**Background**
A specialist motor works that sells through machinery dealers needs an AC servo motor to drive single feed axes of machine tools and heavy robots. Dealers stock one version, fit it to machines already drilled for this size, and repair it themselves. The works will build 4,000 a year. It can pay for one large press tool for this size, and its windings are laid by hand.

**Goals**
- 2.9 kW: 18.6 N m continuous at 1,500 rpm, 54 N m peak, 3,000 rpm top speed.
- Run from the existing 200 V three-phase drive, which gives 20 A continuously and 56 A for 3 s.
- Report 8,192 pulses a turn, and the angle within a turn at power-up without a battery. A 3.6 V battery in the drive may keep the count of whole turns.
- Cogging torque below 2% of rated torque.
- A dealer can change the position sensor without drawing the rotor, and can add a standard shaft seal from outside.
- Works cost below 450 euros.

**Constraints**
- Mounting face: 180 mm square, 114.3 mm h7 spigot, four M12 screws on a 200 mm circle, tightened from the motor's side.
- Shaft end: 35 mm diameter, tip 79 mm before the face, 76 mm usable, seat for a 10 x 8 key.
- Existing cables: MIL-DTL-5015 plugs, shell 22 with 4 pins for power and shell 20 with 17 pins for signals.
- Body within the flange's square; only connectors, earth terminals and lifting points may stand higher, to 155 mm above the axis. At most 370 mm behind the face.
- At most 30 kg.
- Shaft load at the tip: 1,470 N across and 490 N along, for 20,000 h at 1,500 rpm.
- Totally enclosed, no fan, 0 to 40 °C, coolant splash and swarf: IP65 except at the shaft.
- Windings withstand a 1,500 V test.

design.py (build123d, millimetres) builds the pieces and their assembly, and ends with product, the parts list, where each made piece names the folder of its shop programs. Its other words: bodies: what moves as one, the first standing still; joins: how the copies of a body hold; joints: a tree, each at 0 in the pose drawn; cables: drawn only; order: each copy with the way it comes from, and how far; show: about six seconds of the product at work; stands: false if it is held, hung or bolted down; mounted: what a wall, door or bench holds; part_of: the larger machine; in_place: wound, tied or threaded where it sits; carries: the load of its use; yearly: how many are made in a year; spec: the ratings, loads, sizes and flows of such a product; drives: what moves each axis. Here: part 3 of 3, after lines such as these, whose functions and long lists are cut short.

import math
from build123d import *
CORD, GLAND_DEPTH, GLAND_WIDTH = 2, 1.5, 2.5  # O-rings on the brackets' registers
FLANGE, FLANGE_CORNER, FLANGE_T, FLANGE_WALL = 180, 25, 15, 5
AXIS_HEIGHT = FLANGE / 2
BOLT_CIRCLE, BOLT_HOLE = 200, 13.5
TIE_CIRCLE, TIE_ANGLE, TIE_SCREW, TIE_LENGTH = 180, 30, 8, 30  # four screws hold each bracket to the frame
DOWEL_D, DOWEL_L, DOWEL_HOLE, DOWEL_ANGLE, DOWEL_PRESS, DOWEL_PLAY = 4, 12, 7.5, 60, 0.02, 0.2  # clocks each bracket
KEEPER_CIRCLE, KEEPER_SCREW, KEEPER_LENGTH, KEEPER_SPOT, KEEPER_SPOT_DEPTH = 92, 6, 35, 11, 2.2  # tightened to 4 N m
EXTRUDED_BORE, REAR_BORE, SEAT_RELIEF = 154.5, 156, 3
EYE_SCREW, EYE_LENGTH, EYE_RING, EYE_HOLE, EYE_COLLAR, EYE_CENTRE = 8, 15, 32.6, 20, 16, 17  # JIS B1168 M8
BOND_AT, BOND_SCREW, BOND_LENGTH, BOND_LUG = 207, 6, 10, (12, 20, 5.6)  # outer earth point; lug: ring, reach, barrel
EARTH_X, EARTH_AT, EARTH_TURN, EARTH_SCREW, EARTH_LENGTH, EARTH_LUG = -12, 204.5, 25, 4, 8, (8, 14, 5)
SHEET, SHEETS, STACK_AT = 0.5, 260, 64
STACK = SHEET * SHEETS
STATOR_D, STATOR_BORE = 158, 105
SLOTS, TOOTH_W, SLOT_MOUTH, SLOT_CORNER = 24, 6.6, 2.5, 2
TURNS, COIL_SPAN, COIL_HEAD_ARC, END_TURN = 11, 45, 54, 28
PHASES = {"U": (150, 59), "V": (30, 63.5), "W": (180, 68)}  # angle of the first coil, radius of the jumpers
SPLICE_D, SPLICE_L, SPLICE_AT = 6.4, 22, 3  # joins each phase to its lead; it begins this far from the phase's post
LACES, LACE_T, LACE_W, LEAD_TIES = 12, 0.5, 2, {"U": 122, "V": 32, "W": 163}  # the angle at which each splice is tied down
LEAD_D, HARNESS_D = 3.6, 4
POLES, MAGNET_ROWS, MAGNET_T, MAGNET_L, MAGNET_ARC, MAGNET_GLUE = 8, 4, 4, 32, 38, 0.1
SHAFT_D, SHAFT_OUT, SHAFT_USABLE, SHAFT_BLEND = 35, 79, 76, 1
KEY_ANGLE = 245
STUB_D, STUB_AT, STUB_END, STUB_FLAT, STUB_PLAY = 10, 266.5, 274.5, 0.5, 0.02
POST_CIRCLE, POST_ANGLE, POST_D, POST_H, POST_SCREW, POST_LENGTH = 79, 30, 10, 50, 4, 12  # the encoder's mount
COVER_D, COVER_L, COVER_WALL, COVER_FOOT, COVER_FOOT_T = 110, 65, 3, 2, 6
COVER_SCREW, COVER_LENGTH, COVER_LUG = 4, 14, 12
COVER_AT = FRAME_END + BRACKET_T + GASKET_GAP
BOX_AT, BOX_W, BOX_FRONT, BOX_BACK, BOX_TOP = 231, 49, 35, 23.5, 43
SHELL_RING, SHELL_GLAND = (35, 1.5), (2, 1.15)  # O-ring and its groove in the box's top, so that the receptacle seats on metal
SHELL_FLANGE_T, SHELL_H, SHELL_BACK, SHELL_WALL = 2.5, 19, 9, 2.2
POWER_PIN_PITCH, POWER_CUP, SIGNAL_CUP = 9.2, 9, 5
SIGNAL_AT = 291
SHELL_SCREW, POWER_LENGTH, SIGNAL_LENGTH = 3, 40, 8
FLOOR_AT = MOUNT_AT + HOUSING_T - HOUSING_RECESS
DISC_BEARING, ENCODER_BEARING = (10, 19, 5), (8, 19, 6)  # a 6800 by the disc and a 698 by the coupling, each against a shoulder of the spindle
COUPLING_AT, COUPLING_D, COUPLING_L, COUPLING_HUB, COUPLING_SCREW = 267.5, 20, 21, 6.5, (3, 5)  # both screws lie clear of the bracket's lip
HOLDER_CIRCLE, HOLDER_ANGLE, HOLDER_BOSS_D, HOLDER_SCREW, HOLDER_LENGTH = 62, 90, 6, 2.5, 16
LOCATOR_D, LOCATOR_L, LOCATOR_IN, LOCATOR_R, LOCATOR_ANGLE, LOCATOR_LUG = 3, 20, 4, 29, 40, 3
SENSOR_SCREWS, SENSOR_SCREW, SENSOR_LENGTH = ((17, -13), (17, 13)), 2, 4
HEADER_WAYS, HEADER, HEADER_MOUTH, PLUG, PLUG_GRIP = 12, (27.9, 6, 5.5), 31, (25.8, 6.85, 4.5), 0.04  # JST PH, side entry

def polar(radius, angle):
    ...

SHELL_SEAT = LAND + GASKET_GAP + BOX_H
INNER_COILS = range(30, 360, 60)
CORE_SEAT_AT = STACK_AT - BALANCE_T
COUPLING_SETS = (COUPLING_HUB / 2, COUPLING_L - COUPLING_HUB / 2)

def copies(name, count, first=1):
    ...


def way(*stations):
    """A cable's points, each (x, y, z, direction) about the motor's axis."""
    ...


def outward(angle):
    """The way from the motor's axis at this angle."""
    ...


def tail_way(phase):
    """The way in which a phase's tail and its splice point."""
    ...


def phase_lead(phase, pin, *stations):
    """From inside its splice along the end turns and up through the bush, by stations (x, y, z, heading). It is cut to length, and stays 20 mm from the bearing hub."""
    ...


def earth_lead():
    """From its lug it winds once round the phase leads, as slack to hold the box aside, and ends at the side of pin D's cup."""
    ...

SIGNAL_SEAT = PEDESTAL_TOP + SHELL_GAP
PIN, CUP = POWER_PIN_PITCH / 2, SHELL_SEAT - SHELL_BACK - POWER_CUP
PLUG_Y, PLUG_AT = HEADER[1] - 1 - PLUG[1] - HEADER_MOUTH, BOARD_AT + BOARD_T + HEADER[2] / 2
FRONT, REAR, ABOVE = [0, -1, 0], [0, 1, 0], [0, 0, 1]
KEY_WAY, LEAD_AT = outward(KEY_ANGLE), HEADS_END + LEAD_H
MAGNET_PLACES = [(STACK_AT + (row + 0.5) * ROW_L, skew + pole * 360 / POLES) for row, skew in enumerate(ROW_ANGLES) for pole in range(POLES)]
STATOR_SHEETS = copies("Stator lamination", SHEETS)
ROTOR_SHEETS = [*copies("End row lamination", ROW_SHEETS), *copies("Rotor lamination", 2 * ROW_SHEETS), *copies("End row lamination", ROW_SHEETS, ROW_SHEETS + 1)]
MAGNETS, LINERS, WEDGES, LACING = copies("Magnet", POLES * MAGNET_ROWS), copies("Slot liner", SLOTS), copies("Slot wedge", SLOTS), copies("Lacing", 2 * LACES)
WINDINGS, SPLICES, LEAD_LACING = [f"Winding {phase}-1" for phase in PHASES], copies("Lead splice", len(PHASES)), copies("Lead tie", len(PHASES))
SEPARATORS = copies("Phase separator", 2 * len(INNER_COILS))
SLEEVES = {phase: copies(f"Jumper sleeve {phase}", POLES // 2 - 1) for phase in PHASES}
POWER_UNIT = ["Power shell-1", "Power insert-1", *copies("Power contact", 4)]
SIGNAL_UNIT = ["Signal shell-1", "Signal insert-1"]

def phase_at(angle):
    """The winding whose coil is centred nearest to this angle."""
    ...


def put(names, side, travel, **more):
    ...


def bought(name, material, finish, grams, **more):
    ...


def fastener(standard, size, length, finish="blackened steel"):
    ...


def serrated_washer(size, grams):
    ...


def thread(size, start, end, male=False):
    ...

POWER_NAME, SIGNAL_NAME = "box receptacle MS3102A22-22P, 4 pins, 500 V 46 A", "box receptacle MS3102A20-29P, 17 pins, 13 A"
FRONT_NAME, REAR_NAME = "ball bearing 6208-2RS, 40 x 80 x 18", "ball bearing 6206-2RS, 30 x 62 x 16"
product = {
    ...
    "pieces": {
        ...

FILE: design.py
        "Star link": bought("sleeved copper wire 4 mm2", "copper", "white plastic", 8),
        "Slot liner": bought("slot cell of aramid paper 0.25, class F", "aramid paper", "#e6dcc0 plastic", 1.3, flexible=True),
        "Slot wedge": bought("slot wedge of glass laminate, class F", "glass laminate", "#c8b070 plastic", 1.7),
        "Phase separator": bought("phase insulation of aramid paper 0.25, class F", "aramid paper", "#e6dcc0 plastic", 0.4, flexible=True),
        "Tail paper": bought("insulating ring of aramid paper 0.25, class F", "aramid paper", "#e6dcc0 plastic", 1.5, flexible=True),
        **{f"Jumper sleeve {phase}": bought("varnished glass sleeving 3.1 x 3.8, class F, 2.5 kV", "glass braid", "#d8c060 plastic", 0.4, flexible=True) for phase in PHASES},
        "Lead splice": bought("butt crimp terminal 3.5 to 5.5 mm2, fully insulated for 150 C, 600 V", "copper, tinned", "#e0c030 plastic", 2),
        "Lacing": bought("polyester lacing cord 2 x 0.5", "polyester cord", "white plastic", 0.1, flexible=True),
        "Lead tie": bought("polyester lacing cord 2 x 0.5", "polyester cord", "white plastic", 0.15, flexible=True),
        "Magnet": bought("arc magnet, sintered neodymium N30SH, R51.1 x R47.1 x 38 deg x 32, supplied unmagnetised", "neodymium", "nickel", 32),
        "Magnet band": bought("glass banding tape with epoxy, class F", "glass fibre", "#3c4430 plastic", 33),
        "Front inner ring": bought(FRONT_NAME, "bearing steel 100Cr6", "bright steel", 120),
        "Front outer ring": bought(FRONT_NAME, "bearing steel 100Cr6", "bright steel", 250),
        "Rear inner ring": bought(REAR_NAME, "bearing steel 100Cr6", "bright steel", 65),
        "Rear outer ring": bought(REAR_NAME, "bearing steel 100Cr6", "bright steel", 135),
        "Disc inner ring": {"bought": "BEARING 6800"},
        "Disc outer ring": {"bought": "BEARING 6800"},
        "Encoder inner ring": {"bought": "BEARING 698"},
        "Encoder outer ring": {"bought": "BEARING 698"},
        "Shaft circlip": bought("shaft circlip DIN 471 40 x 1.75, groove 37.5 x 1.85", "spring steel", "blackened spring steel", 6, flexible=True),
        "Spindle circlip": bought("shaft circlip DIN 471 8 x 0.8, groove 7.6 x 0.9", "spring steel", "blackened spring steel", 0.2, flexible=True),
        "Wave washer": bought("wave spring washer for bearing 6206, 61.6 x 52.3 x 0.7, 4.3 free, 105 N at 2.8", "spring steel", "bright steel", 4.6, flexible=True),
        "Preload washer": bought("wave spring washer for a 19 mm bore, 18.6 x 15.3 x 0.25, 1.9 free, 25 N at 1", "spring steel", "bright steel", 0.17, flexible=True),
        "Power O-ring": {"bought": "ORING {}x{}".format(*SHELL_RING)},
        "Front O-ring": {"bought": f"ORING {STATOR_D - 2 * CORD}x{CORD}"},
        "Rear O-ring": {"bought": f"ORING {REAR_BORE - 2 * CORD}x{CORD}"},
        "Coupling": bought("bellows coupling 20 x 21, bores 10 and 8, 1 N m", "stainless steel", "stainless steel", 22,
                           threads=[thread(COUPLING_SCREW[0], [COUPLING_D / 2, 0, z], [d / 2, 0, z]) for z, d in zip(COUPLING_SETS, (STUB_D, ENCODER_BEARING[0]))]),
        "Code disc": bought("absolute encoder disc, chrome on glass, 48 x 12 x 1.1: 2048 lines, an 11-bit absolute code track and a centring ring", "glass", "clear", 5),
        "Emitter": bought("point-source infrared LED with collimating lens, beam within 1 degree, TO-46, 850 nm, 20 mA, 125 C", "nickel-plated steel and glass", "nickel", 0.3),
        "Detector": bought("absolute opto-encoder chip: phased photodiode array, 13-bit angle by SPI, A, B and Z at 8192 pulses, 5 V, 125 C, SO-8 with glass window", "epoxy", "#402020 plastic", 0.1),
        "Turn magnet": bought("disc magnet 6 x 3, samarium-cobalt, magnetised across its diameter", "samarium-cobalt", "bright steel", 0.7),
        "Board link": bought("pin header 1x8, 1.27 mm pitch", "brass", "gold", 0.2),
        "Link socket": bought("pin socket 1x8, 1.27 mm pitch, 4.3 mm high", "LCP with phosphor bronze contacts", "black plastic", 0.2),
        "Header": bought(f"header JST S{HEADER_WAYS}B-PH-SM4-TB", "PA6", "white plastic", 1.2),
        "Harness plug": bought(f"keyed plug JST PHR-{HEADER_WAYS}", "PA6", "white plastic", 0.7),
        "Power shell": bought(POWER_NAME, "aluminium", "#2b2e1e paint", 26),
        "Power insert": bought(POWER_NAME, "bakelite", "black plastic", 12),
        "Power contact": bought(POWER_NAME, "brass", "silver", 4),
        "Signal shell": bought(SIGNAL_NAME, "aluminium", "#2b2e1e paint", 22),
        "Signal insert": bought(SIGNAL_NAME, "bakelite with brass pins", "black plastic", 20),
        "Signal gasket": bought("receptacle gasket for shell 20, NBR 1 mm", "rubber NBR", "black rubber", 1),
        "Earth lug": bought("bare ring terminal 3.5 mm2, M4", "copper, tinned", "tin", 1),
        "Bonding lug": bought("bare ring terminal 5.5 mm2, M6", "copper, tinned", "#4a4238 metal", 2),
        "Eyebolt": bought("eye bolt JIS B1168 M8, 80 kg", "forged steel", "blackened steel", 33, threads=[thread(EYE_SCREW, [0, 0, -EYE_LENGTH], [0, 0, 0], True)]),
        "Lead bush": bought("flanged insulating bush 25 x 28 x 11.5, flange 31", "PA6", "black plastic", 1.9),
        "Sealing ring": bought("flat sealing ring DIN 7603 A, 6 x 10 x 1, copper", "copper", "copper", 0.4),
        "Spring washer": bought("spring lock washer M8, DIN 127 B, 8.5 x 14.8 x 2", "spring steel", "blackened steel", 1.6),
        "Box washer": bought("spring lock washer M3, DIN 127 B, 3.4 x 6.2 x 0.8", "spring steel", "blackened steel", 0.11),
        "Earth washer": serrated_washer(EARTH_SCREW, 0.14),
        "Bonding washer": serrated_washer(BOND_SCREW, 0.35),
        "Dowel": {"bought": f"ISO2338 {DOWEL_D}x{DOWEL_L}"},
        "Encoder dowel": {"bought": f"ISO2338 {LOCATOR_D}x{LOCATOR_L}"},
        # all screws but the two earth screws are set with medium thread-locker, which is no piece
        "Frame screw": fastener("ISO4762", TIE_SCREW, TIE_LENGTH),
        "Keeper screw": fastener("ISO4762", KEEPER_SCREW, KEEPER_LENGTH),
        "Mount screw": fastener("ISO4762", POST_SCREW, POST_LENGTH),
        "Cover screw": fastener("ISO4762", COVER_SCREW, COVER_LENGTH),
        "Set screw": fastener("ISO4026", *COUPLING_SCREW),
        "Box screw": bought(f"pan head machine screw JIS B1111 M{SHELL_SCREW}x{POWER_LENGTH}, class 4.8", "steel", "blackened steel", 2, threads=[thread(SHELL_SCREW, [0, 0, -POWER_LENGTH], [0, 0, 0], True)]),
        "Signal screw": fastener("ISO7045", SHELL_SCREW, SIGNAL_LENGTH),
        "Board screw": fastener("ISO7045", HOLDER_SCREW, HOLDER_LENGTH, "zinc steel"),
        "Sensor screw": fastener("ISO7045", SENSOR_SCREW, SENSOR_LENGTH, "zinc steel"),
        "Earth screw": fastener("ISO7045", EARTH_SCREW, EARTH_LENGTH, "brass"),
        "Bonding screw": fastener("ISO7045", BOND_SCREW, BOND_LENGTH, "brass"),
    },
    "bodies": {
        "stator": ["Frame-1"],
        "rotor": ["Shaft-1", *copies("Balance plate", 2), *ROTOR_SHEETS, *MAGNETS, "Magnet band-1", "Front inner ring-1", "Shaft circlip-1", "Rear inner ring-1",
                  "Coupling-1", *copies("Set screw", 2), "Encoder spindle-1", "Disc inner ring-1", "Encoder inner ring-1", "Spindle circlip-1", "Code disc-1", "Turn magnet-1"],
    },
    "joins": [
        # the stack is welded along its grooves, and the frame shrinks onto every sheet but those in the undercut at its shoulder
        *([sheet, neighbour, "weld"] for sheet, neighbour in zip(STATOR_SHEETS, STATOR_SHEETS[1:])),
        *([sheet, "Frame-1", "press"] for sheet in STATOR_SHEETS[round(SEAT_RELIEF / SHEET) - 1:]),
        *([sheet, "Shaft-1", "press"] for sheet in ROTOR_SHEETS),
        *([liner, STATOR_SHEETS[SHEETS // 2], "glue"] for liner in LINERS),
        *([wedge, liner, "glue"] for wedge, liner in zip(WEDGES, LINERS)),
        *([phase_at(first), LINERS[int((first + COIL_SPAN / 2) * SLOTS / 360)], "glue"] for first, _ in PHASES.values()),
        *([paper, phase_at(angle), "glue"] for paper, angle in zip(SEPARATORS, 2 * list(INNER_COILS))),
        ["Tail paper-1", WINDINGS[0], "glue"],
        *([sleeve, f"Winding {phase}-1", "glue"] for phase in PHASES for sleeve in SLEEVES[phase]),
        *(["Star link-1", winding, "solder"] for winding in WINDINGS),
        *([splice, winding, "crimp"] for splice, winding in zip(SPLICES, WINDINGS)),
        *([lace, phase_at(angle), "tie"] for lace, angle in zip(LEAD_LACING, LEAD_TIES.values())),
        *([lace, phase_at(k * 360 / LACES), "tie"] for k, lace in enumerate(LACING)),
        *([magnet, ROTOR_SHEETS[(2 * (k // POLES) + 1) * SHEETS // (2 * MAGNET_ROWS)], "glue"] for k, magnet in enumerate(MAGNETS)),
        *(["Magnet band-1", piece, "glue"] for piece in [MAGNETS[0], *copies("Balance plate", 2)]),
        *([piece, "Shaft-1", "press"] for piece in [*copies("Balance plate", 2), "Front inner ring-1", "Rear inner ring-1"]),
        *([dowel, "Frame-1", "press"] for dowel in copies("Dowel", 2)),
        ["Dowel-3", "Bearing keeper-1", "press"],
        *([dowel, "Encoder housing-1", "press"] for dowel in copies("Encoder dowel", 2)),
        *([ring, "Encoder spindle-1", "press"] for ring in ("Disc inner ring-1", "Encoder inner ring-1")),
        *([ring, "Encoder housing-1", "glue"] for ring in ("Disc outer ring-1", "Encoder outer ring-1")),
        ["Code disc-1", "Encoder spindle-1", "glue"],
        ["Turn magnet-1", "Encoder spindle-1", "glue"],
        ["Detector-1", "Sensor board-1", "solder"],
        ["Board link-1", "Sensor board-1", "solder"],
        ["Link socket-1", "Main board-1", "solder"],
        ["Emitter-1", "Main board-1", "solder"],
        ["Header-1", "Main board-1", "solder"],
        ["Harness plug-1", "Header-1", "press"],  # it holds by its contacts and a friction lock, and is pulled by hand
        ["Lead bush-1", "Frame-1", "glue"],
        ["Rating plate-1", "Frame-1", "glue"],
    ],
    "joints": [{"name": "shaft", "type": "hinge", "on": "stator", "moves": "rotor", "at": [0, 0, AXIS_HEIGHT], "axis": REAR}],
    # Hot, the windings give 0.96 N m an ampere; cold, their back EMF is 192 V at the top speed of 3000 rpm.
    "drives": [{"joint": "shaft", "by": [WINDINGS[0], MAGNETS[0]], "rated": 18.6, "peak": 54, "speed": 18000, "brake": False}],
    # Supply rails, all from the servo drive in its cabinet:
    #   200 V three-phase, 20 A rated and 56 A for 3 s, behind the cabinet's breaker and the drive's current limit:
    #     power pins A, B, C -> red, white and blue leads of 3.5 mm2 -> splices -> windings U, V, W -> star link
    #   protective earth: power pin D -> green lead of 3.5 mm2 -> earth lug on the bare frame; the bonding lug outside takes the machine's own earth;
    #     joint faces and earth spots are masked from paint; power shell, box, cover and both brackets are screwed metal on metal to the frame
    #   5 V, 0.2 A, limited in the drive: signal pins H and G -> harness -> main board (line driver, counter, emitter) -> board link -> detector
    #   3.6 V battery, 10 uA at rest and 20 uA while the shaft turns: signal pins T and S -> harness -> resistor and blocking diode -> counter and
    #     two magnetic latches, which work from 1.8 V and count whole turns; the optics take nothing from it
    # Signals: A, B and Z leave as RS-422 pairs on signal pins A to F, the serial word on K and L, and pin R clears the turns.
    #   The word holds the angle, read from the disc's code track with the shaft at rest, so that the drive knows the poles at power-up
    #   without a battery. A flat battery or a pulled plug loses only the turns, and the word then carries an alarm.
    # There is no brake and no fan. The stop button drops the contactor ahead of the drive, which then shorts the three phases.
    "cables": [
        {"d": LEAD_D, "finish": "red rubber", "through": phase_lead("U", "A", (-14, 64, LEAD_AT, 15), (2.5, 80, BOX_AT - 1, 77))},
        {"d": LEAD_D, "finish": "white rubber", "through": phase_lead("V", "B", (24, 64, LEAD_AT + 1, 160), (PIN, 84, BOX_AT + PIN, 90))},
        {"d": LEAD_D, "finish": "blue rubber", "through": phase_lead("W", "C", (-38, 61, LEAD_AT, 32), (-19, 69, LEAD_AT + 1, 18), (-7, 82, BOX_AT + 3.5, 78))},
        {"d": LEAD_D, "finish": "green rubber", "through": earth_lead()},
        {"d": HARNESS_D, "finish": "grey rubber", "through": way((0, PLUG_Y, PLUG_AT, (0, -1, 0)), (3 * HARNESS_D, PLUG_Y - 3 * HARNESS_D, PLUG_AT, (1, 0, 0)), (*polar(46, -35), PLUG_AT - 1, (0.57, 0.82, 0)),
                                                                  (*polar(47.5, 12), PLUG_AT - 4, (-0.2, 0.95, -0.25)), (*polar(47.8, 47), FLOOR_AT, (-0.63, 0.59, -0.5)),
                                                                  (9.5, SIGNAL_SEAT - SHELL_BACK - SIGNAL_CUP, SIGNAL_AT + 2.5, (-0.8, 0.45, -0.4)))},
    ],
    "order": [
        {"group": "stator", "steps": [
            {"put": [STATOR_SHEETS[0]]},
            *(put(sheet, FRONT, 5) for sheet in STATOR_SHEETS[1:]),
            put(LINERS, FRONT, STACK + 10),  # once the stack is welded and ground
            *({"put": [winding], "in_place": "wound"} for winding in WINDINGS),
            {"put": SEPARATORS, "in_place": "threaded"},  # laid in between the two tiers as the coils go in
            put(WEDGES, FRONT, STACK + END_TURN + 10),
            {"put": ["Tail paper-1"], "in_place": "threaded"},  # over the tails, before they are bent
            *({"put": sleeves, "in_place": "threaded"} for sleeves in SLEEVES.values()),
            {"put": LACING, "in_place": "tied"},
            put("Star link-1", REAR, 20),  # the stator is then dipped in class F varnish, baked, and tested at 1500 V
            *(put(splice, [-tail_way(phase)[0], 0, tail_way(phase)[1]], SPLICE_L / 2 + 1) for splice, phase in zip(SPLICES, PHASES)),
        ]},
        {"group": "rotor", "steps": [
            {"put": ["Shaft-1"]},
            *(put(piece, REAR, STUB_END - CORE_SEAT_AT + 5) for piece in ["Balance plate-1", *ROTOR_SHEETS, "Balance plate-2"]),
            *(put(magnet, outward(KEY_ANGLE + angle), 10) for magnet, (_, angle) in zip(MAGNETS, MAGNET_PLACES)),  # not yet magnetised, each is laid onto its glue between two nibs
            {"put": ["Magnet band-1"], "in_place": "wound"},  # the rotor is then cured, magnetised and balanced
            {"group": "keeper", "steps": [{"put": ["Bearing keeper-1"]}, put("Dowel-3", FRONT, 15)]},
            put("@keeper", FRONT, 130),
            put(["Front inner ring-1", "Front outer ring-1"], FRONT, 120),
            put("Shaft circlip-1", FRONT, 100),
            put(["Rear inner ring-1", "Rear outer ring-1"], REAR, 45),
            {"group": "flange", "steps": [{"put": ["Front flange-1"]}, put("Front O-ring-1", REAR, 20)]},
            put("@flange", FRONT, 120),  # the keeper is held by its ears, in the open behind the hub, until its dowel and spigot are in
            put(copies("Sealing ring", 2), FRONT, 20),
            put(copies("Keeper screw", 2), FRONT, 130),
        ]},
        {"group": "encoder", "steps": [
            {"put": ["Encoder housing-1"]},
            put(copies("Encoder dowel", 2), REAR, 10),
            put(["Disc inner ring-1", "Disc outer ring-1"], FRONT, 25),
            put("Encoder spindle-1", REAR, 40),  # against a tube that backs the inner ring
            put("Bearing spacer-1", FRONT, 25),
            put("Preload washer-1", FRONT, 20),
            put(["Encoder inner ring-1", "Encoder outer ring-1"], FRONT, 20),
            put("Spindle circlip-1", FRONT, 15),
            put("Turn magnet-1", REAR, 10),
            {"group": "sensor", "steps": [{"put": ["Sensor board-1"]}, put(["Detector-1", "Board link-1"], REAR, 10)]},
            put("@sensor", REAR, 20),
            put(copies("Sensor screw", 2), REAR, 20),
            put("Code disc-1", REAR, 20),  # after all pressing; turned in its own bearings under a microscope, centred within 3 um, and cured by UV light
            put("Emitter holder-1", REAR, 20),
            {"group": "board", "steps": [{"put": ["Main board-1"]}, put(["Emitter-1", "Link socket-1"], FRONT, 10), put("Header-1", REAR, 10)]},
            put("@board", REAR, 20),  # it plugs onto the link, and comes off again to clean the disc
            put(copies("Board screw", 3), REAR, 25),
        ]},
        {"put": ["@stator"]},
        put("Frame-1", REAR, 230),  # heated to 170 C, which opens it 0.3 wider than the stack; the leads need only lie within 5 degrees of their hole
        put("Dowel-1", FRONT, 15),
        put("Dowel-2", REAR, 15),
        put("Lead bush-1", ABOVE, 15),
        put("Box gasket-1", ABOVE, 10),
        # the four leads are soldered into their cups on the bench
        {"group": "box", "steps": [{"put": ["Connector box-1"]}, put("Power O-ring-1", ABOVE, 10), put(POWER_UNIT, ABOVE, 30)]},
        put("Earth lug-1", ABOVE, 10),  # with the box held aside
        put("Earth washer-1", ABOVE, 10),
        put("Earth screw-1", ABOVE, 15),
        put("@box", ABOVE, 30),  # its three phase leads go down through the bush
        put(copies("Box washer", 4), ABOVE, 25),
        put(copies("Box screw", 4), ABOVE, 65),
        {"put": LEAD_LACING, "in_place": "tied"},  # once the leads are crimped into their splices, from the open rear end
        {"group": "bracket", "steps": [{"put": ["Rear bracket-1"]}, put("Rear O-ring-1", FRONT, 25), put("Wave washer-1", FRONT, 25)]},
        put("@bracket", REAR, 55),
        put(copies("Spring washer", 4, 5), REAR, 10),
        put(copies("Frame screw", 4, 5), REAR, 40),
        # lowered by a press slide that holds the flange's spigot; a guide sleeve on the shaft's rear journal runs ahead through the bracket's bore, and is then drawn off
        put("@rotor", FRONT, 290),
        put(copies("Spring washer", 4), FRONT, 20),
        put(copies("Frame screw", 4), FRONT, 50),
        put("Coupling-1", REAR, 45),
        put("Set screw-1", KEY_WAY, 100),
        put("@encoder", REAR, 35),
        put(copies("Mount screw", 3), REAR, 35),
        put("Set screw-2", KEY_WAY, 100),  # tightened with the rotor locked by current and the disc on its zero
        put("Harness plug-1", [0, 0, -1], 15),  # its harness comes from the cover, which is held close by

        put("Cover gasket-1", REAR, 70),
        {"group": "cover", "steps": [{"put": ["Encoder cover-1"]}, put("Signal gasket-1", ABOVE, 10), put(SIGNAL_UNIT, ABOVE, 25), put(copies("Signal screw", 4), ABOVE, 35)]},
        put("@cover", REAR, 70),
        put(copies("Cover screw", 4), REAR, 80),
        put("Bonding lug-1", ABOVE, 10),
        put("Bonding washer-1", ABOVE, 10),
        put("Bonding screw-1", ABOVE, 20),
        put(copies("Eyebolt", 2), ABOVE, 20),
        put("Rating plate-1", ABOVE, 10),
    ],
    "show": [
        {"move": {"shaft": 90}, "seconds": 0.8},
        {"move": {"shaft": 180}, "seconds": 0.8},
        {"move": {"shaft": 900}, "seconds": 3, "steady": True},
        {"move": {"shaft": 720}, "seconds": 1.4},
    ],
    "carries": [{"on": ["Shaft-1"], "newtons": 1470}],
    "stands": False,
    "mounted": ["Front flange-1"],
    "part_of": "feed axis of a machine tool or robot",
    "spec": {
        "grams": 27000,
        "size": [FLANGE, SHAFT_OUT + COVER_AT + COVER_L, AXIS_HEIGHT + SHELL_SEAT + SHELL_FLANGE_T + SHELL_H],
        "mates": [["Front flange-1", f"PCD {BOLT_CIRCLE}"]],
        "volts": 200,
        "watts": 2900,
        "loads": [{"on": "Shaft-1", "newtons": 1470, "way": [0, 0, -1], "at": [0, -SHAFT_OUT, AXIS_HEIGHT]}, {"on": "Shaft-1", "newtons": 490, "way": REAR, "at": [0, -SHAFT_OUT, AXIS_HEIGHT]}, {"joint": "shaft", "newton_metres": 54}],
    },
}
